**Stacked spin rinse dryer for small wafers**

**Who needs it, and why**
- Small fabs and university labs still process 76.2 and 100 mm wafers.
- They need clean wafers rinsed and spun dry in their cassettes. Floor space is scarce, so two independent chambers stand one above the other.

**What it must do**
- Upper chamber: one SEMI E1 cassette for 100 mm wafers, 127 mm over its flanges, 112 high and 143 long. Lower chamber: one for 76.2 mm wafers, 103 x 88 x 143 mm. Each holds 25 wafers.
- 350 wafers an hour in all, with up to 2 min of rinsing, 4 min of drying and 1 min of loading.
- Speed selectable up to 2,800 rpm; 2,000 rpm reached within 15 s.
- After a run the cassette stands upright, ready to lift out by hand. Doors open at least 100 degrees.

**Where it stands**
- Bay 550 mm wide and 950 mm deep, connections included. It passes a 2.0 m doorway upright and weighs at most 200 kg dry.
- Neighbours on both sides: routine service from front and rear only.
- It withstands a 250 N push at 1.5 m. The floor may be drilled.
- The outside meets drops of dilute acid.

**Site supplies, per chamber**
- Deionised water: 1.7 to 2.1 bar, at most 8 l/min. Nitrogen: 2.1 to 2.4 bar, at most 180 l/min. Both in 3/8 in (9.53 mm) tube.
- One 120 V, 15 A circuit, by IEC 60320 C20 inlet.
- Shared drain: 1-1/4 in Schedule 80 pipe. Shared exhaust: 1-1/2 in Schedule 40.

**Safety**
- No door can be opened while its rotor turns, even in a power cut. Returning power restarts nothing.
- A leak of 2.5 litres is held and reported.

**Business**
- 150 machines a year.
- Factory cost under $18,000 each; all tooling together under $60,000.

The designer's answer:

## What the numbers ask for

One run takes 2 + 4 + 1 = 7 min, so a chamber gives 25 x 60 / 7 = 214 wafers an hour and two give 428. Each chamber therefore needs its own drive, valves, heaters and controller.

I set the top speed at 3,200 rpm (335 rad/s), above the 2,800 asked for, and size the rotor for that.

A 250 N push at 1.5 m makes 375 N m. At an estimated 165 kg, with feet 208 mm from the middle, the weight resists with 165 x 9.81 x 0.208 = 337 N m. Weight alone is not enough, so each foot gets a lug for an M10 floor anchor.

## Two leaning chambers in one narrow tower

| Question | Alternative | Why it loses | Chosen |
|---|---|---|---|
| Spin axis | Vertical | The upper chamber blocks loading from above | Falls 10 degrees rearward |
| | Level | The bowl needs a separate slope to drain, and nothing draws the cassette away from the door | |
| Drive | Belt | Saves no depth, because the valve deck above reaches further back than the motor; adds a spindle, bearings and belt dust | Motor on the rotor's axis |
| Upright stop | Heavy side on the rotor | Just 10 g at 100 mm pulls 112 N at 3,200 rpm | Roller on a heart-shaped cam |
| | Motor holds position | The drive must stay live with the door open | |
| Cabinet | Moulded shells | Tools for a 1.8 m tower would use up the tooling budget | Routed, welded polypropylene |
| | Painted steel | Rusts at the first scratch under acid drops | |

The tilt drops the 226 mm deep bowl by 226 x sin 10° = 39 mm from front to back. Two 538.5 mm front panels lean with the chambers, between an upright base and the controllers' head. At the panels' faces the axes lie 738 and 1,270 mm above the floor.

Each chamber is a module on a stainless cradle. It slides out rearward between rails, with 2.5 mm of play at each side, once the rear covers, its tubes and its cables are off, two bolts are out and the drain stack is parted at its couplings.

## Keeping wafers in their slots

The wafer centres lie 2.5 mm below the spin axis, so rotation presses them into the cassette. At 600 rpm this gives 62.8² x 0.0025 = 9.9 m/s², which just balances gravity. Below that speed a wafer can slide, so sleeved rods, one in the upper rotor and two in the lower, wait 1.2 mm from its edge.

The 11 mm support rods load themselves. In the upper rotor, at 69.5 mm radius and 3,200 rpm, each carries 5.9 N/mm over 159.5 mm. With both ends fixed that is 12.5 N m, or 96 MPa. I allow 150 MPa as the yield of hot, welded 316L. The upper retaining rod, fixed at its foot and propped in front, sees 5.1 N/mm x 165² / 8 = 17.4 N m at the foot. Its 12.7 mm foot brings this to 86 MPa; at 11 mm it would be 133. Every run loads and unloads these welded feet, so their fatigue life must still be worked out.

## Water in, water out

Eight swirl nozzles, 20 mm apart, cover the cassette's length. Eight 0.9 mm jets on a second manifold bring heated nitrogen. I expect 7 l/min of water and 135 l/min of drying gas.

Each process valve has a diaphragm, so its sliding seals stay dry. At 2.1 bar the 32 mm piston, less its 8 mm stem, gives 754 mm² x 0.21 MPa = 158 N against a spring of 82 to 103 N.

## Stopping upright, then unlocking

The cam rises 16 mm over half a turn. The cylinder's 29 N at the roller turns the rotor with 29 x 16 / π = 148 N mm on average. Withdrawn, the roller clears the cam by 3 mm.

A spring shoots the door's bolt and a solenoid draws it, so a power cut leaves the door locked. The lock also has a release lever, which a 3 mm pin through the door gap would reach even while the rotor turns, so the face plate covers it. The coil's circuit also needs the roller seated and no speed pulses. Each contactor drops out with the mains and waits for a button.

## A shaft that moves through a wet wall

Motor and rotor hang on four rubber isolators. A rubber boot joins the bowl to the drive's seal housing and follows 4 mm of sway, where a steel ring stops the housing. Nitrogen flows out through a labyrinth round the hub and keeps bearing dust from the wafers.

## What the main families are made of

| Pieces | Material | Process | What it asks of the shape |
|---|---|---|---|
| Cabinet, panels, doors, drain boxes | PP | Routed, sawn or milled; cabinet and spigots hot-gas welded | Stock thicknesses; grooves locate the shelves |
| Bowls, rotors | 316L | Laser, rolling, bending, TIG, electropolish | Open weld access |
| Cradles, decks, electrical boxes | 304 | Laser, press brake | One bend radius per gauge |
| Drive plates, shaft caps | 316L | Turned | Round forms |
| Valve blocks, spray manifolds, seal housings | PVDF | Milled, drilled, turned | Straight galleries |
| Nozzles (32 a machine), swirl inserts (16) | PVDF | Injection moulded | Small tools, shared by thousands of pieces |
| Door and bowl seals, diaphragms | FKM | Press moulded | Parting lines off the sealing faces |
| Valve stems | Acetal | Turned | |
| Windows | Polycarbonate | Turned, polished | |
| Drain stack | PVC | Sawn pipe, cemented | Standard sockets |

The cost aim favours flat stock for the large pieces. Only small pieces made in thousands, and the rubber seals, get moulds.

Motors, isolators, cylinders, solenoids, heaters, switches, the leak alarm, locks, filters, fittings and power units are bought.

## Building it

1. Weld the cabinet; fit rails, feet and casters.
2. Build each module on the bench: cradle, drain box, bowl, drive, valve deck, rotor, door.
3. Slide both modules in from behind and bolt them.
4. Fit drain stack, utility panel, the tray under its unions, power box and controllers; lay tubes and cables.
5. Close panels, hood and covers; level and anchor.

## Check against the brief

| Target | Verdict |
|---|---|
| Cassettes, 25 wafers each | The rings let both pass: in their guides the cassettes' corners lie at most 78.5 and 63 mm from the axis, inside bores of 88 and 75 mm radius. The support rods stand 69.5 and 57.5 mm from the axis, which leaves gaps of 128 and 104 mm at mid-height, 1 mm more than the cassettes' full widths. At 67 and 57 mm the upper cassette would fit only if it were narrower there than over its flanges, and the lower one would have no play; fit to be tested. The upper rods bear 96 MPa from their own mass, and what the cassette's bulging sides add must still be checked against the 150 allowed |
| 350 wafers/h | 428 by cycle time; drying to be tested |
| 2,800 rpm | Motor and rotor are sized for 3,200, but the isolators bar dwelling at about 900 to 1,300; to be tested |
| 2,000 rpm in 15 s | About 7 s: 0.035 kg m² x 209 rad/s / 1.1 N m; to be tested |
| Upright stop | To be tested |
| Door 100 degrees | Met: 114 |
| 550 x 950 mm bay | The machine itself fits with the doors shut: 477 over the side screws, about 835 over the pipe ends, which leaves about 115 for the plant's connections. The first bends of drain and duct must be drawn to show that they fit there. Opened fully, a door reaches about 40 mm past the bay's left side, out in the aisle |
| 2.0 m doorway | Met: 1,804 mm |
| 200 kg | Estimated at 165; to be weighed |
| Service from front and rear | Met for modules, filters and controllers; removing the whole hood needs side access |
| 250 N push | Met only when anchored; the anchors take roughly 40 N m |
| Water 8, nitrogen 180 l/min | Estimated at 7 and 150, labyrinth included; to be tested |
| 120 V, 15 A | Not shown yet: 3.6 + 0.4 + 3.1 + 4.8 + 0.1 = 12 A, but the drive's 3.6 A holds only if efficiency times power factor reaches 373 / (120 x 3.6) = 0.86, and a plain rectifier has a factor of 0.6 to 0.7. Its true current must be worked out, and its input corrected if the sum passes 15 A; starting peaks to be tested |
| Tube, pipe and inlet sizes | Met: 9.53 mm tube, 42.16 mm Schedule 80 drain, 48.3 mm Schedule 40 exhaust, a C20 inlet for each chamber |
| Acid drops outside | Polypropylene skin, but steel pulls and painted zinc buttons; to be tested. Acid dissolves zinc at any scratch, so the button bodies must become plastic |
| Door locked, no restart | Provided by spring bolt and holding contactor; to be tested. With the release lever covered, a power cut keeps the wafers shut in, and a failed lock is freed by its lever from behind, once its module is unplugged and drawn out |
| 2.5 litre leak | Provided: the pan, 445 x 590 x 12.7 mm, holds 3.3 litres, and a tray under the supply unions leads in their leaks, which would otherwise fall behind it. The float switch cuts the power at 5 mm, or 1.3 litres, and darkens both displays, so an alarm with its own battery sounds at the same depth. It too has a float, as deionised water hardly conducts. Its battery is changed every year; how well it is heard outside is to be tested |
| Cost and tooling | Not costed; flat stock and few moulds serve them, but parts, labour and tools must be priced against $18,000 and $60,000 before release |

These weak spots stay open:

- Each rotor is balanced with its loaded cassette and must not run empty. Without its 0.6 kg at 7 mm the upper one would pull 0.6 x 0.007 x 335² = 471 N at top speed, so each run is to begin with a few turns at 60 rpm on a steady current, while the controller times the slots of the speed disc. Gravity turns an empty upper rotor with up to 0.6 x 0.007 x 9.81 = 0.041 N m, which swings its speed by 2 x 0.041 / (0.035 x 6.28) = 0.37 rad/s, or 6%; the lower one swings by about 3%. Above a limit, to be found by test, the controller ends the run there.
- On its isolators the drive should shake most at 900 to 1,300 rpm, so rinse recipes should avoid dwelling there. That takes a band out of the selectable speeds: the isolators must change, or the buyer must agree to the gap, which he hasn't yet.
- At top speed only a few litres a minute of labyrinth gas may still leave by the rear vents. If a test finds the flow reversed, the 0.8 mm bleed bore must grow.
- At the highest pressure a shut valve keeps about 22 N on its seat: 82 of spring, less 20 of friction and 40 of pressure. If it weeps on test, it needs a stiffer spring.

design.py (build123d, millimetres) builds the pieces and their assembly, and ends with product, the parts list, where each made piece names the folder of its shop programs. Its other words: bodies: what moves as one, the first standing still; joins: how the copies of a body hold; joints: a tree, each at 0 in the pose drawn; stops: copies that meet at the end of a range; loops: pins that close a linkage; springs: their two ends; order: each copy with the way it comes from, and how far; show: about six seconds of the product at work; along: threaded on before the wire is fixed; bends: pressed aside as the other moves; yearly: how many are made in a year; spec: the ratings, loads, sizes and flows of such a product; drives: what moves each axis; tools: tool points with their payload; harnesses: wires and cables with their ends, holds and runs, cut to length. Part 1 of 7:

FILE: design.py
"""Double-stack spin rinse dryer: two tilted chambers and their controllers in a polypropylene tower."""

import math

from build123d import *


X, Y, Z = Vector(1, 0, 0), Vector(0, 1, 0), Vector(0, 0, 1)
CUT = Mode.SUBTRACT


def polar(radius, angle):
    return radius * math.cos(math.radians(angle)), radius * math.sin(math.radians(angle))


def circle_of(count, diameter, start=0):
    return [polar(diameter / 2, start + 360 * k / count) for k in range(count)]


def both_sides(*points):
    return [(side * x, y) for x, y in points for side in (-1, 1)]


def four_corners(upper, lower):
    """Two corners on the right and their mirror images, anticlockwise, each turned a quarter further."""
    return [Pos(*corner) * Rot(0, 0, 90 * k) for k, corner in enumerate(both_sides(upper)[::-1] + both_sides(lower))]


def on(points, z=0):
    return [(x, y, z) for x, y in points]


def place(at, z=Z, x=None):
    """A location at a point, with its z axis along a direction."""
    return Plane(origin=at, x_dir=x, z_dir=z).location


def places(points, z=Z):
    return [place(point, z) for point in points]


# ---- Stock and threads
GA18, GA16, GA13, GA11 = 1.21, 1.52, 2.28, 3.04  # stainless sheet
PLATE5, PLATE6, PLATE10, PLATE13 = 4.76, 6.35, 9.53, 12.7
WALL, PANEL, THIN = 12.7, 19.05, 6.35  # polypropylene sheet
BOARD, BOARD_CORNER = 1.6, 2
BEND = {GA18: 1.3, GA16: 1.6, GA13: 2.5, GA11: 4}  # inside radius by thickness
PITCH = {3: 0.5, 4: 0.7, 5: 0.8, 6: 1, 8: 1.25, 12: 1.75}
NPT, NPT_PITCH, NPT_DEPTH, NPT_PROUD = 13.72, 1.411, 10, 2.5  # ASME B1.20.1, 1/4-18 NPT: the taper seals on PTFE tape and stops where it is aimed; drawn plain
TUBE_D, TUBE_BORE = 9.53, 6.4  # 3/8 in PFA tube
PILOT_D, PILOT_BORE = 4, 2.5
FITTING_L, ELBOW_RISE, BARB_L = 32, 18, 12
SHORT_STUD, LONG_STUD = 4, 10  # of the M5 fittings: in plastics they hold by two diameters
PORT_DEPTH = LONG_STUD + 0.5

# ---- Cabinet
WIDTH, SKIRT, KNEE, BAY, HEAD, TILT = 470, 60, 480, 540, 260, 10
DEPTH, SIDE_BACK = 780, 700
INNER = WIDTH / 2 - WALL
SEAM, EDGE = 1.5, 1.5
DADO, DADO_PLAY = 3, 0.3  # floor, shelves, divider and top stand in grooves while they are welded
HOUSED = INNER + DADO
REBATE = (4, 14)  # in the base panel, under the leaning one
COS, SIN = polar(1, TILT)
UP, OUT = Vector(0, SIN, COS), Vector(0, -COS, SIN)  # along the leaning front, and square to it
BROW = Vector(0, 0, KNEE) + UP * 2 * BAY
TOP = BROW.Z + HEAD
BASE_FACE, HEAD_FACE = place((0, 0, SKIRT), -Y, X), place(BROW, -Y, X)
BAY_FACES = [place(Vector(0, 0, KNEE) + UP * BAY * k, OUT, X) for k in range(2)]
PANEL_SCREW_X, PANEL_SCREW_SINK = 214, 9
BASE_SCREWS = both_sides((PANEL_SCREW_X, 55), (PANEL_SCREW_X, 370))
BAY_SCREWS = both_sides((PANEL_SCREW_X, 42), (PANEL_SCREW_X, 485))
HEAD_SCREWS = both_sides((PANEL_SCREW_X, 119))
PANEL_FIXINGS = [face * Pos(x, y) for face, screws in zip((BASE_FACE, *BAY_FACES, HEAD_FACE), (BASE_SCREWS, BAY_SCREWS, BAY_SCREWS, HEAD_SCREWS)) for x, y in screws]
BLOCK_L, BLOCK_DEPTH = 50, 25.4
HAND_SLOT, HAND_SLOT_AT = (110, 30), (350, 380)
SIGN, SIGN_AT, SIGN_T, SIGN_SCREW_UP = (158, 98), (155, 206), 3, 41
FLOOR_Z, SHELF_FRONT = 106, 45.5
FLOOR_TOP = FLOOR_Z + PANEL
FOOT_BAR, FOOT_BAR_Y = (442, 130), (150, 635)
FOOT_BARS = [Pos(0, y, FLOOR_Z - PLATE13) * Rot(0, 0, turn) for y, turn in zip(FOOT_BAR_Y, (0, 180))]
BAR_FEET, BAR_CASTERS, BAR_SCREWS = both_sides((208, -40)), both_sides((193, 45)), both_sides((190, 10), (40, 10))
CASTER_H, CASTER_WHEEL, CASTER_TRAIL = 90, 50, 18  # on its casters the tower stands 11 degrees of tilt
FOOT_STEM, STEM_ROOM, ANCHOR_AT = FLOOR_Z + 2, 13, (-42, 0)  # each foot's lug takes an M10 floor anchor
KERB_W = 32  # two kerbs make the floor a pan of 3 litres
KERB_Y, KERB_TOP = (SHELF_FRONT + KERB_W / 2, SIDE_BACK - KERB_W / 2), FLOOR_TOP + WALL
LEAK_AT, LEAK_SCREWS, LEAK_FOOT, LEAK_H = (-100, 635), both_sides((22, 0)), 3, 36
ALARM_AT, ALARM_H = (-155, 635), 28  # beside the leak switch, turned a quarter
DRIP_AT, DRIP_L, DRIP_PORTS, DRIP_BORE, DRIP_Z = (-130, 585), 70, both_sides((-18, 0)), 10, 8
TIE_BAR_H, TIE_PITCH, TIE_BAR_Z = 32, 16, (420, 949, 1522)  # tubes and cables are tied to these
TIE_SCREWS = both_sides((PANEL_SCREW_X, 0))
TIE_FIXINGS = [place((x, SIDE_BACK, z), Y, X) for z in TIE_BAR_Z for x, _ in TIE_SCREWS]
HOOD_FRONT, HOOD_IN = SIDE_BACK + 2, DEPTH - THIN
HOOD_REBATE = 2  # in the back, for the sides and the top
HOOD_SCREW_Y, HOOD_SCREW_Z = 720, (330, 900, 1470)
HOOD_FIXINGS = [place((side * WIDTH / 2, HOOD_SCREW_Y, z), X * side, Y) for side in (-1, 1) for z in HOOD_SCREW_Z]
COVER_SEAMS, COVER_SCREW_END = (290, 1540), 60  # the third seam parts at the exhaust, so no cover is threaded on a pipe

# ---- Chamber: x to the right, y up the front, z along the bowl's axis with 0 in the panel's face
AXIS_X, AXIS_UP = 13, 262
CHAMBERS = [face * Pos(AXIS_X, AXIS_UP) for face in BAY_FACES]
LOWER, UPPER = CHAMBERS
AXIS_HEIGHT = 290  # over the shelf
MODULES = [Pos(chamber.position - Z * AXIS_HEIGHT) for chamber in CHAMBERS]
SHELF_L, SHELF_NOTCH = 525, (70, 85)  # the notch begins behind the lower module's valve deck
SHELF_NOSE, NOSE_HALF, LIP_W = 26, 200, 5  # the nose reaches the front panel between its blocks
BASIN_HALF, BASIN_Y, BASIN_RIM, BASIN_CORNER, BASIN_DRAIN = 138, (-16, SHELF_L - 10), 10, 10, (-110, 497)
CRADLE_W, CRADLE_L = 340, 400
CRADLE_CHEEK = [(70, 40, 10), (235, AXIS_HEIGHT, 10), (285, AXIS_HEIGHT, 10), (CRADLE_L, 60, 10)]
CRADLE_BOLTS = both_sides((150, 380))
RAIL_W, RAIL_L, RAIL_PLAY, RAIL_LIP, RAIL_GAP = 30, 512, 2.5, 12, 5.5  # the track in which a module slides, with room for its weldment's pull
RAIL_START, RAIL_FLARE, RAIL_FLARE_L = LIP_W + 3, 3, 20
RAIL_X, RAIL_SCREWS = CRADLE_W / 2 + GA11 + RAIL_PLAY, [(21, y) for y in (-230, -160, -80, 80, 160, 230)]
RAILS = [Pos(0, RAIL_START + RAIL_L / 2) * Rot(0, 0, turn) * Pos(RAIL_X, 0) for turn in (180, 0)]
EAR_X, EAR_Y = RAIL_X + RAIL_LIP - RAIL_PLAY, (8, 62)  # the cradle's ears and runners slide under the rails' lips
RUNNER_L = 140
RUNNERS = [Pos(0, CRADLE_CHEEK[0][0] + RUNNER_L / 2) * Rot(0, 0, turn) for turn in (180, 0)]

# Door
DOOR_HALF, DOOR_TOP, DOOR_BOTTOM, DOOR_GAP = 172, 181, -209, 4
DOOR_CUT_TOP, DOOR_CUT_BOTTOM, DOOR_CORNER = 100, 121, 12
SIGHT_D, SIGHT_CHAMFER = 190, 12
WINDOW_SCREWS, WINDOW_SCREW_SINK = circle_of(6, 266), 5
WINDOW_D, SEAL_ROOT, SEAL_D, SEAL_START, SEAL_W, SEAL_ROUND, SEAL_FLARE = 286, 276, 287, 6, 10, 2, 0.3
HINGE_X, HINGE_Z, DOOR_OPEN = -162, -9.5, 114
HINGE_W, HINGE_L, HINGE_T, HINGE_SCREW_SINK = 36, 52, 25.4, 5.5
UPPER_HINGE_Y, LOWER_HINGE_Y = DOOR_TOP - HINGE_L, DOOR_BOTTOM + HINGE_L
UPPER_NOTCH_Y, LOWER_NOTCH_Y, NOTCH_X = UPPER_HINGE_Y - 5, LOWER_HINGE_Y + 2, HINGE_W - DOOR_HALF + 2
HINGE_SCREWS = [(-146, y) for y in (DOOR_TOP - 10, UPPER_HINGE_Y + 10, LOWER_HINGE_Y - 10, DOOR_BOTTOM + 10)]
PIN_IN_DOOR, PIN_IN_BLOCK, PIN_RINGS = 20, 18, (-13, 17)
LEAD_IN_ANGLE, LEAD_IN_L = 20, 2  # ISO 3601-2, for the upper pin's O-rings
PIN_SETTING, JAM_NUT_SEAT, NUT_ROOM, PIN_TAIL = 4, 36, 15, 44
SEAL_FEED, SEAL_BARB = polar(130, 150), (HINGE_X, 155)  # the seal's gas comes through the upper pin
DOOR_PLUG_D, DOOR_PLUG_L, MAGNET_HOLE, MAGNET_T = 8, 5, 8.1, 4  # plugs are welded into the gas way's mouth and over the magnet
PULL_X, PULL_L, PULL_RISE, PULL_RETURN, PULL_SCREW_Y = 167, 144, 22, 18, (-45, 45)
REED_AT, REED_SCREW_Y = (158, 62), (-12, 12)
LOCK_AT, LOCK_W, LOCK_Y, LOCK_H, LOCK_FOOT, LOCK_SCREWS = (158, -62), 26, (-52, 13), 30, 3, [(0, -58), (0, 19)]
STRIKER_NECK, STRIKER_HEAD, STRIKER_L, STRIKER_WAY = 6, 12, 25, 18
BOLT_W, BOLT_Z, BOLT_Y, BOLT_TRAVEL = 10, (-12.4, -6.4), (-36, -3.3), 5
RELEASE_AT, RELEASE_SLOT = (14, -11), (10, 4)  # the lock's own release, which the face plate covers: it is reached only from behind
RIM_GAP, DOOR_STOP_AT = 1.5, (160, -25)  # the door shuts on a stop beside its lock, and clears the bowl's rim
BUTTONS, BUTTON_HOLE = [(162, -153), (162, -204)], 22.5  # stop, start; IEC 60947-5-1 mounting hole
EMO_AT, EMO_PLATE, EMO_PLATE_T, EMO_WALL = (162, 170), 62, 1.5, 4.5
BUTTON_TRAVEL, EMO_TRAVEL, CONTACTS_L, CONTACTS_SPAN = 4, 5, 46, 24

# Bowl
BOWL_R, BOWL_OUT = 145, 145 + GA13
BOWL_RIM, BOWL_BACK = -PANEL - RIM_GAP, -246.6
FACE_REAR = -HINGE_T - PLATE5
LOCK = Pos(*LOCK_AT, FACE_REAR)
FACE_SCREWS = both_sides((70, -222))
TROUGH_W, TROUGH_FLOOR, TROUGH_FRONT = 44, -188, -50
OUTLET_D, OUTLET_WALL, OUTLET_L, OUTLET_Y = 38.1, 1.6, 23, -170
OUTLET_WAY, OUTLET_BEAD_ROOM = 39, 3  # the mounting plate's hole is countersunk for the outlet's weld
BOWL_STUDS, WASHER = both_sides((112, 62), (112, -62)), 1.6
MOUNT_FRONT = BOWL_BACK - PLATE5
MOUNT_REAR = MOUNT_FRONT - PLATE6
MANIFOLD_ANGLES, MANIFOLD_SPAN, MANIFOLD_W, MANIFOLD_H = (60, 120), (55, 232), 25.4, 28  # rinse, dry
GALLERY_R, GASKET_W, GASKET_T, GASKET_SQUEEZED = 164, 16, 3, 2.4  # 40 Shore A: about 150 N on each nozzle, 4 MPa in its neck
MANIFOLD_R = BOWL_OUT + GASKET_SQUEEZED
CHANNEL_W, MANIFOLD_INLET, MANIFOLD_AIM = GASKET_W + 2, 80, 40  # the elbows point aside, so that their tubes lie in a bow
CHANNEL_DEPTH = MANIFOLD_R - math.sqrt(BOWL_OUT**2 - (CHANNEL_W / 2) ** 2)
MANIFOLDS = [Rot(0, 0, angle) * place((MANIFOLD_R, 0, 0), X, -Z) for angle in MANIFOLD_ANGLES]
NOZZLES, NOZZLE_HOLE, NOZZLE_HEAD, NOZZLE_THROAT = [(70 + 20 * k, 0) for k in range(8)], 10.4, 14, -2.5
NOZZLE_BORE, GAS_NOZZLE_BORE = 1.6, 0.9  # eight pass 7 l/min of swirling water at 1.9 bar, or 135 l/min of nitrogen at 2.25 bar
NOZZLE_THREAD, SWIRL_SEAT, SWIRL_CHAMBER, SWIRL_SLOT, SWIRL_H = 10, 5.5, 2.8, 1, 3
NOZZLE_SEAT = math.sqrt(BOWL_R**2 - (NOZZLE_HEAD / 2) ** 2) - MANIFOLD_R
BLANKET, BLANKET_T, BLANKET_ANGLES, BLANKET_Z = (152, 197), 1.5, (0, 180), -140
THERMOSTAT_ANGLES, THERMOSTAT_Z, CUT_OUT_Z = (22, 158), BLANKET_Z - 28, BLANKET_Z + 28
THERMOSTAT_STUDS, THERMOSTAT_FLANGE = both_sides((15, 0)), 0.8  # each disc is bolted to the bowl through the blanket
STUD_MELT = 0.03  # a stud's flat foot beds into the round shell
BOWL_EARTH = place((-90, 160, FACE_REAR), -Z, X)

# Rotors: z = 0 on the back plate's front face
ROTOR_D, ROTOR_SPAN, DRIVE_FACE = 230, 165, -228
ROTOR = Pos(0, 0, DRIVE_FACE + PLATE6)
ROTOR_SCREWS, ROTOR_PILOT, ROTOR_PILOT_H = both_sides(polar(33, 40), polar(33, -55)), 34, 4.5  # uneven, so that a rotor fits only upright to the cam
ROD_D, ROD_BEND, ROD_LEG, ROD_FOOT_L, RING_EDGE = 11, 22, 17, 12, 1  # at 3,200 rpm the rods bear 100 MPa at most; welded 316L yields at 150 when hot
GUIDE_W, GUIDE_FLARE, GUIDE_FLARE_L = 17, 20, 8
ROD_TOP, ROD_CENTRE = ROTOR_SPAN - ROD_D / 2, 3
SLEEVE_D, SLEEVE_BORE, ROD_CAP_GRIP, ROD_CAP_END, RETAINER_NOSE = 12.7, 11.1, 7, 2, 20
ROD_HOLE, FOOT_HOLE, WELD_BEVEL = 11.1, 12.8, 3  # the rods are TIG welded from behind and dressed flush, and fused shut in front
WAFER_OFFSET, WAFER_GAP = 2.5, 1.2  # spinning presses the wafers into their slots
LOAD_KG, LOAD_CENTRE = (0.35, 0.6), (0, -7, 75)  # a PFA cassette with 25 wafers, estimated; each rotor is trimmed with its own
LUG_Z, RETAINER_Z = ROTOR_SPAN - PLATE5, ROTOR_SPAN - PLATE6
UPPER_WAFER, UPPER_RING_BORE = 100, 176  # takes a SEMI E1 cassette for 100 mm wafers
UPPER_RODS, UPPER_GUIDES = both_sides((69.5, 0)), four_corners((64, 45.5), (36, -67))
UPPER_KEEPERS = [(0, UPPER_WAFER / 2 + WAFER_GAP + SLEEVE_D / 2 - WAFER_OFFSET)]
UPPER_RETAINER_W, UPPER_RETAINER_SCREWS = 26, both_sides((7, 100))
UPPER_RING_BALANCE, UPPER_PLATE_BALANCE = [(14, 73), (14, 61), (9, 51)], [(10, -57)]  # pairs of holes that balance it loaded: diameter, angle
LOWER_WAFER, LOWER_RING_BORE, LOWER_KEEPER_X = 76.2, 150, 12  # takes a SEMI E1 cassette for 76.2 mm wafers
LOWER_RODS, LOWER_GUIDES = both_sides((57.5, 0)), four_corners((52, 35.5), (30, -53.2))
LOWER_KEEPERS = both_sides((LOWER_KEEPER_X, math.sqrt((LOWER_WAFER / 2 + WAFER_GAP + SLEEVE_D / 2) ** 2 - LOWER_KEEPER_X**2) - WAFER_OFFSET))
LOWER_RETAINER_W, LOWER_RETAINER_SCREWS = 12, both_sides((LOWER_KEEPER_X, 82), (LOWER_KEEPER_X, 93))
LOWER_RING_BALANCE, LOWER_PLATE_BALANCE = [(16, 70), (16, 58), (16, 46), (16, 34)], [(14, 75), (12, 60)]
BALANCE_R = 102

# Drive
ISOLATORS, ISOLATOR_D, ISOLATOR_H = both_sides((75, 75), (75, -75)), 30, 20
ISOLATOR_SAG = 0.8  # under the drive's 14.5 kg; the studs stand that much higher, so that the shaft settles on the bowl's axis
ISOLATOR_STUDS = [(x, y + ISOLATOR_SAG) for x, y in ISOLATORS]
MOTOR_PLATE, MOTOR_PLATE_FRONT = 190, MOUNT_REAR - ISOLATOR_H
MOTOR_FACE = MOTOR_PLATE_FRONT - PLATE10
MOTOR_FLANGE, MOTOR_FLANGE_T, MOTOR_D, MOTOR_L, MOTOR_PILOT = 110, 12, 108, 150, 95
MOTOR_LEAD = (-MOTOR_D / 2 - 18, 0, -100)
MOTOR_SCREWS, MOTOR_REAR_SCREWS = circle_of(4, 130, 45), circle_of(4, 66, 45)
SHAFT_D, SHAFT_SHOULDER, SHAFT_END, TAIL_D, TAIL_L, TAIL_FLAT = 19, 5, 53, 14, 31, 6
KEY, KEY_L, KEY_AT, KEY_SEAT = 6, 32, 30, 6  # DIN 6885 A
KEYWAY_TOP = KEY_SEAT + KEY + 0.3
DRIVE_D, DRIVE_T, HUB_D, CAP_T, CAP_GROOVE, CAP_GROOVE_DEPTH = 90, 10, 36, 5, (13, 15), 1.2
LABYRINTH_R, LABYRINTH_H, LABYRINTH_GAP = (38, 42), 8, 0.5
HUB_GAP, BLEED_BORE = 0.25, 0.8  # 15 l/min of gas; at 3,200 rpm and 125 Pa of exhaust suction 2 to 5 of them still leave by the vents
HOUSING_D, HOUSING_FLANGE, HOUSING_SCREWS, HOUSING_PORT = 104, 7, circle_of(4, 115, 20), 13.5
HOUSING_FLANGE_D, HOUSING_SPIGOT_L, VENT_W, VENT_DEPTH, VENT_ANGLES = 130, 4, 3.2, 1, (30, 150, 270)
BOWL_SEAL_T, BOWL_SEAL_BEAD, BOWL_SEAL_BORE = 1.6, 0.5, 95
FOLD_R, FOLD_H, FOLD_WALL = (53, 65), 11, 1  # the seal's fold follows the housing as far as the seal ring lets it go
SEAL_THREAD, SEAL_THREAD_PITCH, SEAL_COLLAR_L, COLLAR_HOLES = 92, 1, 6.5, both_sides((49, 0))
BACK_HOLE, SEAL_RING_D, SEAL_STUDS, DRIVE_SWAY = 132, 166, circle_of(6, 152, 30), 4

# Rotor stop positioner: z = 0 on the motor's rear face
POSITIONER = place((0, 0, MOTOR_FACE - MOTOR_L), -Z, -Y)
ARM_L, STROKE, ROLLER_D, ROLLER_W, ROLLER_SEATED, ARM_Z = 41, 20, 16, 5, 27, 22  # the clevis is set so that the roller seats before the piston bottoms
ARM_ANGLE = math.degrees(math.asin(STROKE / 2 / ARM_L))
PIVOT = (polar(ARM_L, ARM_ANGLE)[0], -ROLLER_SEATED - STROKE / 2)
ROLLER_AT, CLEVIS_AT = (0, PIVOT[1] - STROKE / 2), (2 * PIVOT[0], PIVOT[1] + STROKE / 2)
ARM_UNDER = ARM_Z - PLATE5 / 2
ROLLER_Z, POST_CLIP_Z = ARM_UNDER - 1 - ROLLER_W, 24.6
CAM_LOW, CAM_HIGH, CAM_Z, CAM_T, CAM_SCREW_Z = 20, 36, 12.5, 6.5, 25
DISC_D, DISC_Z, DISC_SLOTS, DISC_SCREWS = 80, 32, 30, both_sides((11, 0))
WEIGHT_D, WEIGHT_CHORD = 60, 6
BRACKET_X, BRACKET_Y, CYLINDER_TAB, SHROUD_Z = (-55, 100), (-62, 50), 12, 46
BRACKET_FOLD = BEND[GA11] + GA11
CYLINDER_Y, CYLINDER_L, CLEVIS_L = CYLINDER_TAB + BRACKET_FOLD, 66, 24
PARK_SWITCH_Z, PARK_SWITCH_L, PARK_SWITCH_R = 21, 22, 14  # it closes over the last millimetre before the roller seats
SENSOR_TAB_Y, SENSOR_STANDOFF, SENSOR_SCREWS = BRACKET_Y[1] + BRACKET_FOLD, 10, both_sides((21, 0))
SENSOR = POSITIONER * place((0, SENSOR_TAB_Y - SENSOR_STANDOFF, ARM_Z), -Y, X)
SENSOR_BOARD, SENSOR_MIDDLE, FORK_AT = (52, 32), (0, 4), (0, DISC_Z + GA18 / 2 - ARM_Z)
SHROUD_X = (BRACKET_X[0] - BRACKET_FOLD - GA18, BRACKET_X[1] + BRACKET_FOLD + GA18)
SHROUD_SCREWS = [(y, 20) for y in (-45, -5)]

# Valve deck: x across, y rearward from the mounting plate, z = 0 on the deck
DECK_UP, DECK_W, DECK_L, DECK_RIM = 102, 320, 250, 22
DECK = place((0, DECK_UP, MOUNT_REAR), Y, X)
DECK_SCREWS, DECK_WAY = both_sides((40, 13), (120, 13)), (130, 24)
PORT_X, PORT_Z = polar(GALLERY_R, MANIFOLD_ANGLES[0])[0], polar(GALLERY_R, MANIFOLD_ANGLES[0])[1] - DECK_UP
VALVE_NAMES, VALVE_PITCH, VALVE_LIFT = ("water", "manifold purge", "low purge", "dry"), 44, 3
VALVE_Y = [VALVE_PITCH * (k - 1.5) for k in range(4)]
BLOCK_Y, BLOCK_H, SEAT_Z, FEED_Z = 158, 60, 32, 12
BLOCK = DECK * Pos(PORT_X, BLOCK_Y)
BLOCK_SCREWS = both_sides((14, -VALVE_PITCH), (14, VALVE_PITCH))
VALVES = [BLOCK * Pos(0, y, BLOCK_H) for y in VALVE_Y]
BLOCK_PORTS = {  # mouth, and the way out of it
    "rinse out": ((0, -2 * VALVE_PITCH, PORT_Z), -Y), "gas in": ((0, 2 * VALVE_PITCH, FEED_Z), Y),
    "dry out": ((-VALVE_PITCH / 2, VALVE_Y[3], PORT_Z), -X), "water in": ((VALVE_PITCH / 2, VALVE_Y[0], FEED_Z), X),
    "heater switch": ((0, 2 * VALVE_PITCH, PORT_Z), Y), "supply switch": ((-VALVE_PITCH / 2, VALVE_Y[3], FEED_Z), -X),
}
BLOCK_GALLERIES = {"rinse out": (8, 66), "heater switch": (8, 66), "gas in": (8, 114), "dry out": (8, 22), "water in": (8, 26), "supply switch": (7, 22)}  # bore, depth
CHAMBER_D, BONNET_SEAT, BONNET_SHOULDER, BONNET_SCREWS, RELIEF = 19, 27, 12, [(-16.5, -16.5), (16.5, 16.5)], 2.3
SPRING_D, SPRING_WIRE, SPRING_COILS, SPRING_FREE, ORIFICE_BORE = 18, 2, 5, 33, 0.8
BONNET_D, BONNET_FLATS, BONNET_H, BONNET_PORT_Z, BONNET_PORT_CORE, CAP_D, CAP_THREAD, CAP_SKIRT = 57, 42, 30, 7, 12, 43, 38, 17.5
STEM_D, STEM_RING_Z, PISTON_D, PISTON_Z, SPRING_L, ORIFICE_Z, ORIFICE_HEAD = 8, 6, 32, (14, 21), 21, 26, 3.5
WEEP_D, WEEP_Z, WEEP_BORE, WEEP_TOP, BONNET_ROOF = 2, 2.5, 10, 4, -4
DIAPHRAGM_Z, DIAPHRAGM_RIM, DIAPHRAGM_SQUEEZED, DIAPHRAGM_WALL = -12, 2, 1.6, 1
POPPET_D, POPPET_T, POPPET_CATCH = 10.5, 2, (3, 5, 0.6)  # the catch: from where to where over the stem's foot, and how deep
PILOT_AT, PILOT_BAR, PILOT_PITCH = (-35, 132), (26, 160, 22), 26
PILOTS = DECK * Pos(*PILOT_AT)
PILOT_Y = [PILOT_PITCH * (k - 2.5) for k in range(6)]  # door seal, the four valves, positioner
PILOT_SCREWS = [(-7, -2 * PILOT_PITCH), (-7, 2 * PILOT_PITCH)]
HEATER_D, HEATER_L, HEATER_Y, HEATER_NOSE, HEATER_FEET = 38, 170, 160, 25, [(0, -50), (0, 40)]
HEATER = DECK * Pos(-PORT_X, HEATER_Y)
HEATER_INLET_Y = BLOCK_Y + VALVE_Y[3] - HEATER_Y
STRIP_AT, STRIP_SCREWS, STRIP_FOOT, STRIP_PITCH, STRIP_H = (-132, 88), [(0, -35), (0, 35)], 6, 9.5, 16
STRIP_ROW, STRIP_WAYS = 7, [STRIP_PITCH * (k - 2.5) for k in range(6)]  # earth, blankets, two linked neutrals, gas heater, spare
INTERFACE_BOARD, INTERFACE_AT, INTERFACE_STANDOFF, INTERFACE_SCREWS = (48, 110), (-129, 190), 12, both_sides((19, -49), (19, 49))
DECK_EARTHS = [Pos(-100, 28, -GA13), Pos(-30, 228, -GA13), Pos(-114, 28, -GA13), place((-48, 241, 0), -Z, X)]  # heater cable, gas heater, bowl, bond to the controller
LOOM_WAYS, FACE_WAY = both_sides((140, 143)), (152, 80)  # through the mounting plate
LOOM_BUSH, LEAD_BUSH, BUSH_NOSE = (25.4, 20.6), (19.1, 14.3), 4  # hole and bore
MODULE_TIES = {  # what each is stuck to, and its place with x along its wires
    "gas": ("Valve deck", DECK * place((-58, 180, 0), Z, Y)), "switch": ("Valve deck", DECK * Pos(8, 243)),
    "left blanket": ("Mounting plate", DECK * place((-45, 0, 60), Y, X)), "right blanket": ("Mounting plate", DECK * place((45, 0, 60), Y, X)),
    "under rear": ("Valve deck", DECK * place((-70, 220, -GA13), -Z, X)), "under middle": ("Valve deck", DECK * place((70, 220, -GA13), -Z, X)),
    "under front": ("Valve deck", DECK * place((146, 90, -GA13), -Z, Y)),
    "door": ("Face plate", place((172, 10, FACE_REAR), -Z, Y)), "buttons": ("Door lock", LOCK * place((6, -20, -LOCK_H), -Z, Y)),
}

# Drain: in the lower chamber's axes, the standpipe parallel to the front
PIPE_D, PIPE_BORE, SOCKET_D, SOCKET_START, SOCKET_END = 42.16, 32.5, 52, 24, 48  # ASTM D1785, 1-1/4 in Schedule 80
BOX_W, BOX_Y, BOX_L, BOX_SCREWS = 96, (-222, -138), 90, both_sides((40, -205))
SUMP, SUMP_CORNER, SUMP_FLOOR = (64, 66), 10, -214
BOX_LID, BOX_LID_SCREWS, LID_GASKET_T, LID_GASKET_SQUEEZED = (BOX_W - 2, BOX_L - 2), both_sides((40, -30), (40, 30)), 2, 1.6
BOX_TOP = place((0, BOX_Y[1], MOUNT_REAR - BOX_L / 2), Y, X)
TRAY_PLAY, TRAY_L, TRAY_RAMP, TRAY_SLOPE, TRAY_SLOT, TRAY_PITCH = 0.5, 110, 80, 30, (35, 2), 4.5
DRAIN_Y, PROBE_AT, PROBE_L = -182, (-204, -45), 40
PROBE = place((-BOX_W / 2, PROBE_AT[0], MOUNT_REAR + PROBE_AT[1]), -X)
SPIGOT_L, SPIGOT_IN, COUPLING_L, COUPLING_GAP = 45, 8, 50, 2
SPIGOT_END = MOUNT_REAR - BOX_L + SPIGOT_IN - SPIGOT_L
STACK_Z, STACK_FOOT, STACK_HEAD, DRAIN_END, EXHAUST_END = -540, -420, BAY + DRAIN_Y + 110, -860, -710
EXHAUST_D, EXHAUST_BORE = 48.3, 40.9  # ASTM D1785, 1-1/2 in Schedule 40: the plant's duct goes on with a flexible coupling
STACK_REST = (LOWER * Pos(0, STACK_FOOT, STACK_Z - 70)).position  # where the bracket carries the outlet pipe
STACK_RISE, STACK_BRACKET_W, STACK_BRACKET_FOOT, STACK_SCREWS = (STACK_REST.Z - FLOOR_TOP) / COS, 80, 36, both_sides((31, -22))
STACK_BRACKET = Pos(STACK_REST - UP * STACK_RISE)
BRANCH_L = SPIGOT_END - COUPLING_GAP - STACK_Z - SOCKET_START
STACK_JOINT = (DRAIN_Y + STACK_FOOT) / 2  # the stack parts at a coupling under each tee, and comes out before a module or drive does
DOWNPIPE_L = DRAIN_Y - SOCKET_START - STACK_JOINT - COUPLING_GAP / 2

# Utility panel
UTILITY_Y, UTILITY_W, UTILITY_H, UTILITY_FOOT = HOOD_IN - 1, 410, 147, 104
UTILITY_SCREWS = both_sides((190, KERB_Y[1]), (50, KERB_Y[1]))
UNION_X, GAS_Z, WATER_Z, UNION_L = (85, 155), 165, 235, 42
UNION_TRAY_X, UNION_TRAY_W, UNION_TRAY_Y, UNION_TRAY_RIM = sum(UNION_X) / 2, 120, (-20, 142), 6  # y from the rear kerb's middle
UNION_TRAY_FLOOR, UNION_TRAY_SCREWS = (3, 5), both_sides((20, 0))  # the floor's thickness on the kerb and at the rear
FILTER_Y, FILTER_D, FILTER_L, FILTER_NOSE, CLIP_FOOT = 560, 50, 100, 28, 6

# ---- Controller: x across, y rearward from its face, z = 0 underneath
CASE_W, CASE_L, CASE_H, CASE_LIP, KEYPAD_T = 245, 320, 84, 13.5, 1.5
CONTROL_X, CONTROL_UP, CONTROL_WINDOW = -69, (63, 179), (238, 69)
CONTROLLERS = [Pos(CONTROL_X, BROW.Y + PANEL + KEYPAD_T + 0.5, BROW.Z + up - CASE_H / 2) for up in CONTROL_UP]
HEAD_FRONT = BROW.Y + PANEL
HEAD_SHELF_TOP, CONTROL_SHELF_TOP = (case.position.Z - THIN for case in CONTROLLERS)
DIVIDER_X, DIVIDER_BACK = 66, 570
SLED, SLED_SCREWS, SLED_FIXING, SLED_STOP = (262, 350), both_sides((90, 30), (90, 197)), (0, 336), (14, CASE_L + 3)
LID_SCREWS = both_sides((115, 34), (115, 226))
LID_SLOT, LID_SLOT_PITCH, LID_FIELDS, LID_ROWS = (9.5, 3.2), (14.6, 6.7), (20, (17, 151)), 17
LENS, LENS_AT, ROCKER_AT = (204, 22), (-14, 61), (103, 46)
ROCKER_SWING, ROCKER_PIVOT, ROCKER_PITCH, ROCKER_TAB_END = 14, 0.3, 7, -17
KEY_X, KEY_Z, KEY_GROUPS = (-16, 10, 31, 55, 76), 30, [(-16, 19), (20.5, 40), (65.5, 40)]  # groups: middle, width
CASE_FRONT, CASE_REAR = Plane((0, 0, 0), X, -Y), Plane((0, CASE_L, 0), -X, Y)
MOTOR_SOCKET_AT, CORD_GRIP_AT, BLANK_AT, SERIAL_AT, EARTH_AT = (-104, 63), (-104, 36), (-4, 41), (-4, 65), (13.5, 37)
MAIN_SOCKET, PROBE_SOCKET = ((-71, 52), 27, 28.6), ((-37, 52), 17.5, 21.4)  # place, barrel, screw square
MOTOR_PLUG_L, MAIN_PLUG_L, PROBE_PLUG_L, CORD_D = 46, 62, 48, 9
DSUB_X, DSUB_W, DSUB_SLOT = (74, 11.5), (69, 53), ((-47, 15.5), (126, 17))
REAR_VENTS = [(21 + 9.7 * k, z) for k in range(10) for z in (21, 56)]
DISPLAY_BOARD, DISPLAY_AT, DISPLAY_STANDOFF, DISPLAY_WINDOW, TAIL_AT = (208, 50), (LENS_AT[0], 51), 12, (201, 18), (KEY_X[1], 12)
DISPLAY_SCREWS = both_sides((98, -6), (40, -20))
DIGIT_PAIR, DIGIT_PAIRS = (25.2, 21), [(25.4 * (k - 3.5), LENS_AT[1] - DISPLAY_AT[1]) for k in range(8)]
PROCESSOR_BOARD, PROCESSOR_AT, PROCESSOR_SCREWS = (128, 128), (47, 248), both_sides((56, -58), (56, 42)) + [(-8, -58), (-8, 42)]
DRIVE_BOARD, DRIVE_BOARD_AT, DRIVE_BOARD_SCREWS = (140, 108), (-54.5, 110), [(x, y) for x in (-64, 0, 64) for y in (-48, 48)]
FUSE_BOARD, FUSE_BOARD_AT, FUSE_BOARD_SCREWS = (84, 60), (66, 147), both_sides((36, -24), (36, 24))
BOARD_STANDOFF, UNIT_FOOT, LUG, KEPS_WASHER, KEPS_H = 8, 3, 0.8, 0.6, 3.8
PROCESSOR, DRIVE, FUSES = (Pos(*centre, BOARD_STANDOFF) * Rot(0, 0, turn) for centre, turn in ((PROCESSOR_AT, 0), (DRIVE_BOARD_AT, 90), (FUSE_BOARD_AT, 0)))
BOARD_SCREWS = [tuple((board * Pos(*screw)).position)[:2] for board, screws in ((PROCESSOR, PROCESSOR_SCREWS), (DRIVE, DRIVE_BOARD_SCREWS), (FUSES, FUSE_BOARD_SCREWS)) for screw in screws]
DSUB_H, DSUB_NOSE, DSUB_SPAN, RIBBON_FLANGE, RIBBON_PLUG_L = 12.5, 6, (63.5, 47.1), 3, 26  # IEC 60807-3, shells C and B
DSUB_LOCKS = [(x - PROCESSOR_AT[0] + side * span / 2, PROCESSOR_BOARD[1] / 2 - 9.1) for x, span in zip(DSUB_X, DSUB_SPAN) for side in (-1, 1)]
JACK_SCREWS = both_sides((DSUB_SPAN[0] / 2, 0))
DSUBS = [Pos(x, PROCESSOR_AT[1] + PROCESSOR_BOARD[1] / 2, BOARD_STANDOFF + BOARD) for x in DSUB_X]
SUPPLY_AT, RELAYS_AT, RESISTOR_AT = (-52, 258), [(47, 70), (93, 70)], (-98, 268)  # relays: gas heater, blankets
SUPPLY_SPAN, RELAY_SPAN, RESISTOR_SPAN = 96, 47.6, 72
SUPPLY_TERMINALS, SUPPLY_STEP, SUPPLY_H = [(STRIP_PITCH * (k - 2), -35) for k in range(5)], 14, 38  # L, N, earth, 0 V, 24 V
RELAY_TERMINALS, RELAY_STEP = both_sides((14, 22), (14, -22)), 18  # line, load, plus, minus
RESISTOR_LEADS = (0, 7 - RESISTOR_SPAN / 2, 13)
UNIT_STUDS = [(x, y + side * span / 2) for (x, y), span in zip((SUPPLY_AT, *RELAYS_AT, RESISTOR_AT), (SUPPLY_SPAN, RELAY_SPAN, RELAY_SPAN, RESISTOR_SPAN)) for side in (-1, 1)]
BONDS = [place((CASE_W / 2, 240, 28), -X, Y), place((CASE_W / 2, 262, 58), -X, Y), Pos(-38, 192)]  # earth studs: the cord's own, sockets, supply
TIE_MOUNT_H = 3.2
CASE_TIES = {  # what each is stuck to, and its place with x along its wires
    "front": ("Controller chassis", place((11.5, 68, GA18), Z, Y)), "middle": ("Controller chassis", place((11.5, 140, GA18), Z, Y)),
    "switch": ("Controller chassis", place((CASE_W / 2 - GA18, 120, 46), -X, Y)), "cord": ("Controller chassis", place((CASE_W / 2 - GA18, 205, 46), -X, Y)),
    "motor": ("Control supply", Pos(SUPPLY_AT[0] + 18, SUPPLY_AT[1] - 20, GA18 + SUPPLY_H)),
}

# ---- Power box: y = 0 on its rear face
POWER_W, POWER_L, POWER_H, POWER_LIP, POWER_X = 140, 360, 110, 16, 150.5
POWER = Pos(POWER_X, UTILITY_Y, HEAD_SHELF_TOP)
POWER_REAR, POWER_FRONT = Plane((0, 0, 0), -X, Y), Plane((0, -POWER_L, 0), X, -Y)
POWER_SCREWS, POWER_LID_SCREWS = both_sides((46, -305), (46, -170)), both_sides((55, -9.5), (55, 9.5 - POWER_L))
DIN_Y, DIN_L, DIN_H = -195, 184, 7.5  # EN 60715 rail, 35 x 7.5
DIN_STUDS = [(0, DIN_Y + side * (DIN_L / 2 - 6)) for side in (-1, 1)]
MODULE_W, MODULE_L, POWER_ENTRY, CONTROL_ENTRY, CIRCUIT_PITCH = 18, 85, 18, 34, 76
CIRCUITS = [POWER * Pos(0, DIN_Y + side * CIRCUIT_PITCH / 2, GA16 + DIN_H) for side in (1, -1)]
RAIL_UNITS = {name: Pos(0, (MODULE_W + 0.5) * (n - 1.5)) for n, name in enumerate(("Contactor", "Holding contact", "Feed terminals", "Emergency supply"))}  # of each circuit
INLETS_AT, OUTLETS_AT, INLET_SCREW_X, EMO_SOCKET_AT, LEAK_SOCKET_AT = [(-36, 33), (-36, 77)], both_sides((36, 35)), (-21, 21), (0, 80), (6, -42)
EIGHT_PINS = [*circle_of(7, 5.5), (0, 0)]  # IEC 61076-2-101 M12
MAINS_TABS, MAINS_TAB_END = [(-6.5, -4), (6.5, -4), (0, 4)], -30  # live, neutral, earth
OUTLET_TABS = [(-x, y) for x, y in MAINS_TABS]  # an outlet's face is the mirror image of an inlet's
BREAKERS_AT, BREAKER, BREAKER_L, BREAKER_NECK = [(39, z) for _, z in INLETS_AT], (56, 38), 48, (30, 20)
POLE_X, POLE_PITCH, POLE_END, HANDLE_PIVOT, HANDLE_SWING = 14, 16, -56, -4, 50
POWER_EARTHS = [(22, -88), (52, -88), *both_sides((9, -342))]  # one for each inlet and outlet
POWER_TIES = {  # each with x along its wires
    "lower cord": place((-40, -300, POWER_H + GA16), Z, Y), "upper cord": place((40, -300, POWER_H + GA16), Z, Y), "feed": place((-59, -190, GA16), Z, Y),
    "lower coil": place((GA16 - POWER_W / 2, DIN_Y + CIRCUIT_PITCH / 2, 74), X, Y), "upper coil": place((GA16 - POWER_W / 2, DIN_Y - CIRCUIT_PITCH / 2, 74), X, Y),
}
EMO_WAY = (POWER_X, 325)  # through the head shelf, for the emergency button's cable

# ---- Ribbons: they drop through the head shelf behind the controllers, and run down the left wall
RIBBON_WAY, RIBBON_WAY_AT = (100, 88), (-5, 606)
RIBBON_T, RIBBON_Y, RIBBON_NOTCH = 0.95, (522, 614), (17, 70)
RIBBON_CLAMPS = [[(y, z) for z in heights] for y, heights in zip(RIBBON_Y, ((1380, 1120, 860), (1390,)))]
CLAMP_BASE, CLAMP_GAP, CLAMP_SCREWS = 2, 51, both_sides((5, -33))

# ---- Connectors: the net on each pin, from pin 1 on
SOLENOIDS = ("SEAL", "WATER", "PURGE", "LOW_PURGE", "DRY", "POSITIONER")  # pulled to ground by the processor board
SWITCHES = ("START", "STOP", "DOOR", "PRESSURE")  # at 24 V while closed
RIBBON = ("+24V", "+24V", "GND", *SOLENOIDS, "GND", None, None, "UNLOCK", None, None, "PARKED", *[None] * 8,  # by conductor; the lock's two lie between spare ones
          "GND", "+5V", "GND", "SPEED", "GND", *SWITCHES, "GND", "GND", "+24V", "+24V")
RIBBON_DSUB = [n // 2 + 1 + 19 * (n % 2) for n in range(len(RIBBON))]  # the D-sub 37 pin of each conductor, IEC 60807-3
PINS = {
    "mains": ("N", "N", "L_ON"), "supply feed": ("N", "L_SUPPLY"), "drive feed": ("N", "L_DRIVE"), "heater feed": ("N", "L_GAS", "L_BOWL"),
    "power": ("VIN", "GND"), "display": ("+5VD", "SDA", "SCL", "GND"), "relays": ("GAS_ON", "+24V", "BOWL_ON"),
    "drive": ("DOOR", "RUN", "DEMAND", "GND", "FAULT", "TACH"), "probe": ("CELL_A", "CELL_B", "RTD_A", "RTD_B"),
    "keypad": ("KEYS", "MODE", "LEFT", "RIGHT", "UP", "DOWN"),
    "phases": ("U", "V", "W"), "halls": ("HALL_5V", "DC_N", "HA", "HB", "HC"), "brake": ("BRAKE", "DC_P"),
    "valves": tuple(net for signal in (*SOLENOIDS, "PRESSURE") for net in ("SLOW_FEED" if signal == "POSITIONER" else "+24V", signal)),
    "face": ("+24V", "START", "+24V", "STOP", "+24V", "DOOR", "PARKED", "LOCK", "READY", "HOLD"), "reset": ("READY", "HOLD"),
    "speed": ("+5V", "SPEED", "GND"), "park": ("+24V", "PARKED"),
}


# ---- Features
def outline(corners):
    """A sketch through corners (x, y) or (x, y, radius)."""
    with BuildSketch(mode=Mode.PRIVATE) as sketch:
        Polygon(*[corner[:2] for corner in corners], align=None)
        for x, y, *radius in corners:
            if radius:
                fillet(sketch.vertices().sort_by_distance((x, y, 0))[0], radius[0])
    return sketch.sketch


def rectangles(size, points=((0, 0),), radius=0):
    with BuildSketch(mode=Mode.PRIVATE) as sketch:
        with Locations(*points):
            RectangleRounded(*size, radius) if radius else Rectangle(*size)
    return sketch.sketch


def slots(size, points=((0, 0),), angle=0):
    with BuildSketch(mode=Mode.PRIVATE) as sketch:
        with Locations(*points):
            SlotOverall(*size, rotation=angle)
    return sketch.sketch


def discs(diameter, points=((0, 0),)):
    with BuildSketch(mode=Mode.PRIVATE) as sketch:
        with Locations(*points):
            Circle(diameter / 2)
    return sketch.sketch


def hexagon(flats):
    with BuildSketch(mode=Mode.PRIVATE) as sketch:
        RegularPolygon(flats / 2, 6, major_radius=False)
    return sketch.sketch


def pad(sketch, start, end, plane=Plane.XY, mode=Mode.ADD):
    """Extrudes a sketch between two heights over a plane."""
    extrude(plane.offset(start) * sketch, amount=end - start, dir=plane.z_dir, mode=mode)


def pocket(sketch, start, end, plane=Plane.XY):
    pad(sketch, start, end, plane, CUT)


def block(xs, ys, zs, mode=Mode.ADD):
    with Locations((min(xs), min(ys), min(zs))):
        Box(*(abs(b - a) for a, b in (xs, ys, zs)), align=Align.MIN, mode=mode)


def turned(profile, mode=Mode.ADD):
    """Revolves a closed profile of (radius, z) about z."""
    revolve(Plane.XZ * outline(profile), Axis.Z, mode=mode)


def groove(radii, heights):
    turned([(radii[0], heights[0]), (radii[1], heights[0]), (radii[1], heights[1]), (radii[0], heights[1])], CUT)


def boss(diameter, points, along, length, mode=Mode.ADD):
    with Locations(*places(points, along)):
        Cylinder(diameter / 2, length, align=(Align.CENTER, Align.CENTER, Align.MIN), mode=mode)


def drill(diameter, points, along, depth):
    boss(diameter, points, along, depth, CUT)


def pointed(diameter, points, along, depth):
    """Blind holes that end in the drill's point."""
    drill(diameter, points, along, depth)
    with Locations(*places([Vector(point) + along * depth for point in points], along)):
        Cone(diameter / 2, 0, 0.3 * diameter, align=(Align.CENTER, Align.CENTER, Align.MIN), mode=CUT)

def tap(diameter, points, along, depth, pitch=None):
    """Blind tapped holes, their core drilled three pitches further."""
    pitch = pitch or PITCH[diameter]
    drill(diameter, points, along, depth)
    drill(round(diameter - pitch, 1), points, along, depth + 3 * pitch)


def countersink(screw, points, along):
    """Seats for ISO 10642 heads."""
    with Locations(*places(points, along)):
        Cone(1.12 * screw, screw / 2, 0.62 * screw, align=(Align.CENTER, Align.CENTER, Align.MIN), mode=CUT)


def lead_in(diameter, points, along):
    """Tapered mouths that close an O-ring down to its bore."""
    with Locations(*places(points, along)):
        Cone(diameter / 2 + LEAD_IN_L * math.tan(math.radians(LEAD_IN_ANGLE)), diameter / 2, LEAD_IN_L, align=(Align.CENTER, Align.CENTER, Align.MIN), mode=CUT)


def ease(part):
    """Rounds the edges of the top face."""
    fillet(part.edges().group_by(Axis.Z)[-1], EDGE)


def fold(thickness):
    """How far a square bend reaches beyond the flat."""
    return BEND[thickness] + thickness


def flange(at, out, up, width, thickness, leg, angle=90):
    """A bend that starts at the middle of an edge of the sheet's outer face, runs out, turns up, and goes on by leg."""
    inner, outer = BEND[thickness], fold(thickness)
    with BuildSketch(mode=Mode.PRIVATE) as section:
        with BuildLine():
            arcs = [CenterArc((0, outer), radius, -90, angle) for radius in (inner, outer)]
            tips = [arc @ 1 + Vector(polar(leg, angle)) for arc in arcs if leg]
            Line(arcs[0] @ 0, arcs[1] @ 0)
            Polyline(arcs[0] @ 1, *tips, arcs[1] @ 1)
        make_face()
    pad(section.sketch, -width / 2, width / 2, Plane(at, out, out.cross(up)))


def make_tube(diameter, bore, length):
    with BuildPart() as part:
        pad(discs(diameter), 0, length)
        pocket(discs(bore), 0, length)
    return part.part


# ---- Cabinet
def side_wall(part, *shelves):
    """Its inner face is at z = 0, grooved for the floor and for shelves whose tops are given."""
    mitre = PANEL * math.tan(math.radians(TILT / 2))
    thick, thin = [FLOOR_TOP, *(module.position.Z for module in MODULES)], [HEAD_SHELF_TOP, TOP, *shelves]
    pad(outline([(PANEL, SKIRT), (SIDE_BACK, SKIRT), (SIDE_BACK, TOP), (HEAD_FRONT, TOP), (HEAD_FRONT, BROW.Z - mitre), (PANEL, KNEE - mitre)]), 0, WALL)
    pocket(slots(HAND_SLOT, [HAND_SLOT_AT]), 0, WALL)
    ease(part)
    for under, top in [(top - PANEL, top) for top in thick] + [(top - WALL, top) for top in thin]:
        block((0, SIDE_BACK), (under, top + DADO_PLAY), (0, DADO), CUT)


def make_right_wall():
    with BuildPart() as part:
        side_wall(part)
    return part.part


def make_left_wall():
    """It also carries the controller shelf and the ribbon clamps."""
    with BuildPart() as part:
        side_wall(part, CONTROL_SHELF_TOP)
        mirror(about=Plane.XY, mode=Mode.REPLACE)
        tap(3, [(y - across, z + up, 0) for y, z in sum(RIBBON_CLAMPS, []) for up, across in CLAMP_SCREWS], -Z, 7)
    return part.part


def under_floor(points):
    return [tuple((bar * Pos(x, y)).position)[:2] for bar in FOOT_BARS for x, y in points]


def make_floor():
    """The bottom of the leak pan: the foot bars' screws have sealing washers, and those in tapped through holes PTFE tape."""
    with BuildPart() as part:
        block((-HOUSED, HOUSED), (SHELF_FRONT, SIDE_BACK), (0, PANEL))
        pocket(discs(9, under_floor(BAR_SCREWS)), 0, PANEL)
        pocket(discs(14, under_floor(BAR_FEET)), 0, STEM_ROOM)
        pocket(discs(6, [tuple((STACK_BRACKET * Pos(*screw)).position)[:2] for screw in STACK_SCREWS]), 0, PANEL)
        pocket(discs(5, [(x, FILTER_Y) for x in UNION_X]), 0, PANEL)
        tap(4, [(LEAK_AT[0] + x, LEAK_AT[1], PANEL) for x, _ in LEAK_SCREWS], -Z, 11)
        tap(4, [(ALARM_AT[0], ALARM_AT[1] + x, PANEL) for x, _ in LEAK_SCREWS], -Z, 11)
    return part.part


def make_front_kerb():
    with BuildPart() as part:
        block((-INNER, INNER), (-KERB_W / 2, KERB_W / 2), (0, WALL))
    return part.part


def make_rear_kerb():
    """It carries the utility panel."""
    kerb = make_front_kerb()
    with BuildPart() as part:
        add(kerb)
        pocket(discs(5, [(x, 0) for x, _ in UTILITY_SCREWS] + [(UNION_TRAY_X + x, 0) for x, _ in UNION_TRAY_SCREWS]), 0, WALL)
    return part.part


def basin_fields():
    """Size and middle of the basin's field before the notch, and of the arm on each side of it."""
    (front, back), notch, inner = BASIN_Y, SHELF_L - SHELF_NOTCH[1] - BASIN_RIM, SHELF_NOTCH[0] / 2 + BASIN_RIM
    start = notch - 2 * BASIN_CORNER
    return [((2 * BASIN_HALF, notch - front), (0, (front + notch) / 2))] + [((BASIN_HALF - inner, back - start), middle) for middle in both_sides(((BASIN_HALF + inner) / 2, (start + back) / 2))]


def shelf_front(half, inset=0):
    """The shelf's front edge from left to right, or a line behind it."""
    right = [(NOSE_HALF - inset, inset - SHELF_NOSE, 10 - inset), (NOSE_HALF - inset, inset, 5 + inset), (half, inset)]
    return [(side * x - AXIS_X, *rest) for side in (-1, 1) for x, *rest in right[::side]]


def make_chamber_shelf():
    """A drip tray: the cradle slides on the lands beside its basin, which drains by a tube to the leak pan. The rear notch lets the drain stack through, the left one a ribbon."""
    left, right, half, start = -HOUSED - AXIS_X, HOUSED - AXIS_X, SHELF_NOTCH[0] / 2, SHELF_L - SHELF_NOTCH[1]
    with BuildPart() as part:
        pad(outline([*shelf_front(HOUSED), (right, SHELF_L), (half, SHELF_L), (half, start, 10), (-half, start, 10), (-half, SHELF_L), (left, SHELF_L)]), -PANEL, 0)
        pocket(rectangles((2 * RIBBON_NOTCH[0], RIBBON_NOTCH[1]), [(left, round(RIBBON_Y[0] - MODULES[1].position.Y))], 6), -PANEL, 0)
        for size, middle in basin_fields():
            pocket(rectangles(size, [middle], BASIN_CORNER), -THIN, 0)
        pocket(discs(NPT, [BASIN_DRAIN]), -PANEL, 0)
        pocket(discs(9, CRADLE_BOLTS), -PANEL, 0)
        tap(6, [(rail * Pos(*screw)).position for rail in RAILS for screw in RAIL_SCREWS], -Z, 14)
    return part.part


def make_drip_block():
    """Welded to the floor, it holds the ends of the basins' tubes, and lets them out toward the leak switch."""
    half = BLOCK_DEPTH / 2
    with BuildPart() as part:
        block((-DRIP_L / 2, DRIP_L / 2), (-half, half), (0, BLOCK_DEPTH))
        tap(NPT, on(DRIP_PORTS, BLOCK_DEPTH), -Z, NPT_DEPTH, NPT_PITCH)
        pointed(DRIP_BORE, [(x, half, DRIP_Z) for x, _ in DRIP_PORTS], -Y, half + DRIP_BORE / 2)
    return part.part


def make_shelf_lip():
    """Welded along the shelf's front edge, from wall to wall: should the basin overflow, it does so at the rear, behind the module below."""
    with BuildPart() as part:
        pad(outline([*shelf_front(INNER), *reversed(shelf_front(INNER, LIP_W))]), 0, WALL)
    return part.part


def make_guide_rail():
    """Its lip, at x = 0, keeps the module from tipping as it is drawn out. Lip and slot flare at both ends, and lead the cradle in."""
    end, straight = RAIL_L / 2, RAIL_L / 2 - RAIL_FLARE_L
    with BuildPart() as part:
        pad(outline([(0, -straight), (RAIL_FLARE, -end), (RAIL_W, -end), (RAIL_W, end), (RAIL_FLARE, end), (0, straight)]), 0, WALL)
        loft([Plane.XZ.offset(y) * rectangles((2 * (RAIL_LIP + flare), 2 * (RAIL_GAP + flare))) for y, flare in ((-end, RAIL_FLARE), (-straight, 0), (straight, 0), (end, RAIL_FLARE))], ruled=True, mode=CUT)
        pocket(discs(6.6, RAIL_SCREWS), 0, WALL)
    return part.part


def sled_fixing():
    return [tuple((CONTROLLERS[0] * Pos(*SLED_FIXING)).position)[:2]]


def divider_groove(z):
    block((DIVIDER_X, DIVIDER_X + WALL + DADO_PLAY), (0, SIDE_BACK), (z, z + DADO), CUT)


def make_head_shelf():
    with BuildPart() as part:
        block((-HOUSED, HOUSED), (HEAD_FRONT + 1, SIDE_BACK - 20), (-WALL, 0))
        divider_groove(-DADO)
        pocket(discs(5, sled_fixing()), -WALL, 0)
        pocket(discs(5.5, [(POWER_X + x, UTILITY_Y + y) for x, y in POWER_SCREWS]), -WALL, 0)
        pocket(discs(20, [EMO_WAY]), -WALL, 0)
        pocket(rectangles(RIBBON_WAY, [RIBBON_WAY_AT], 6), -WALL, 0)
    return part.part
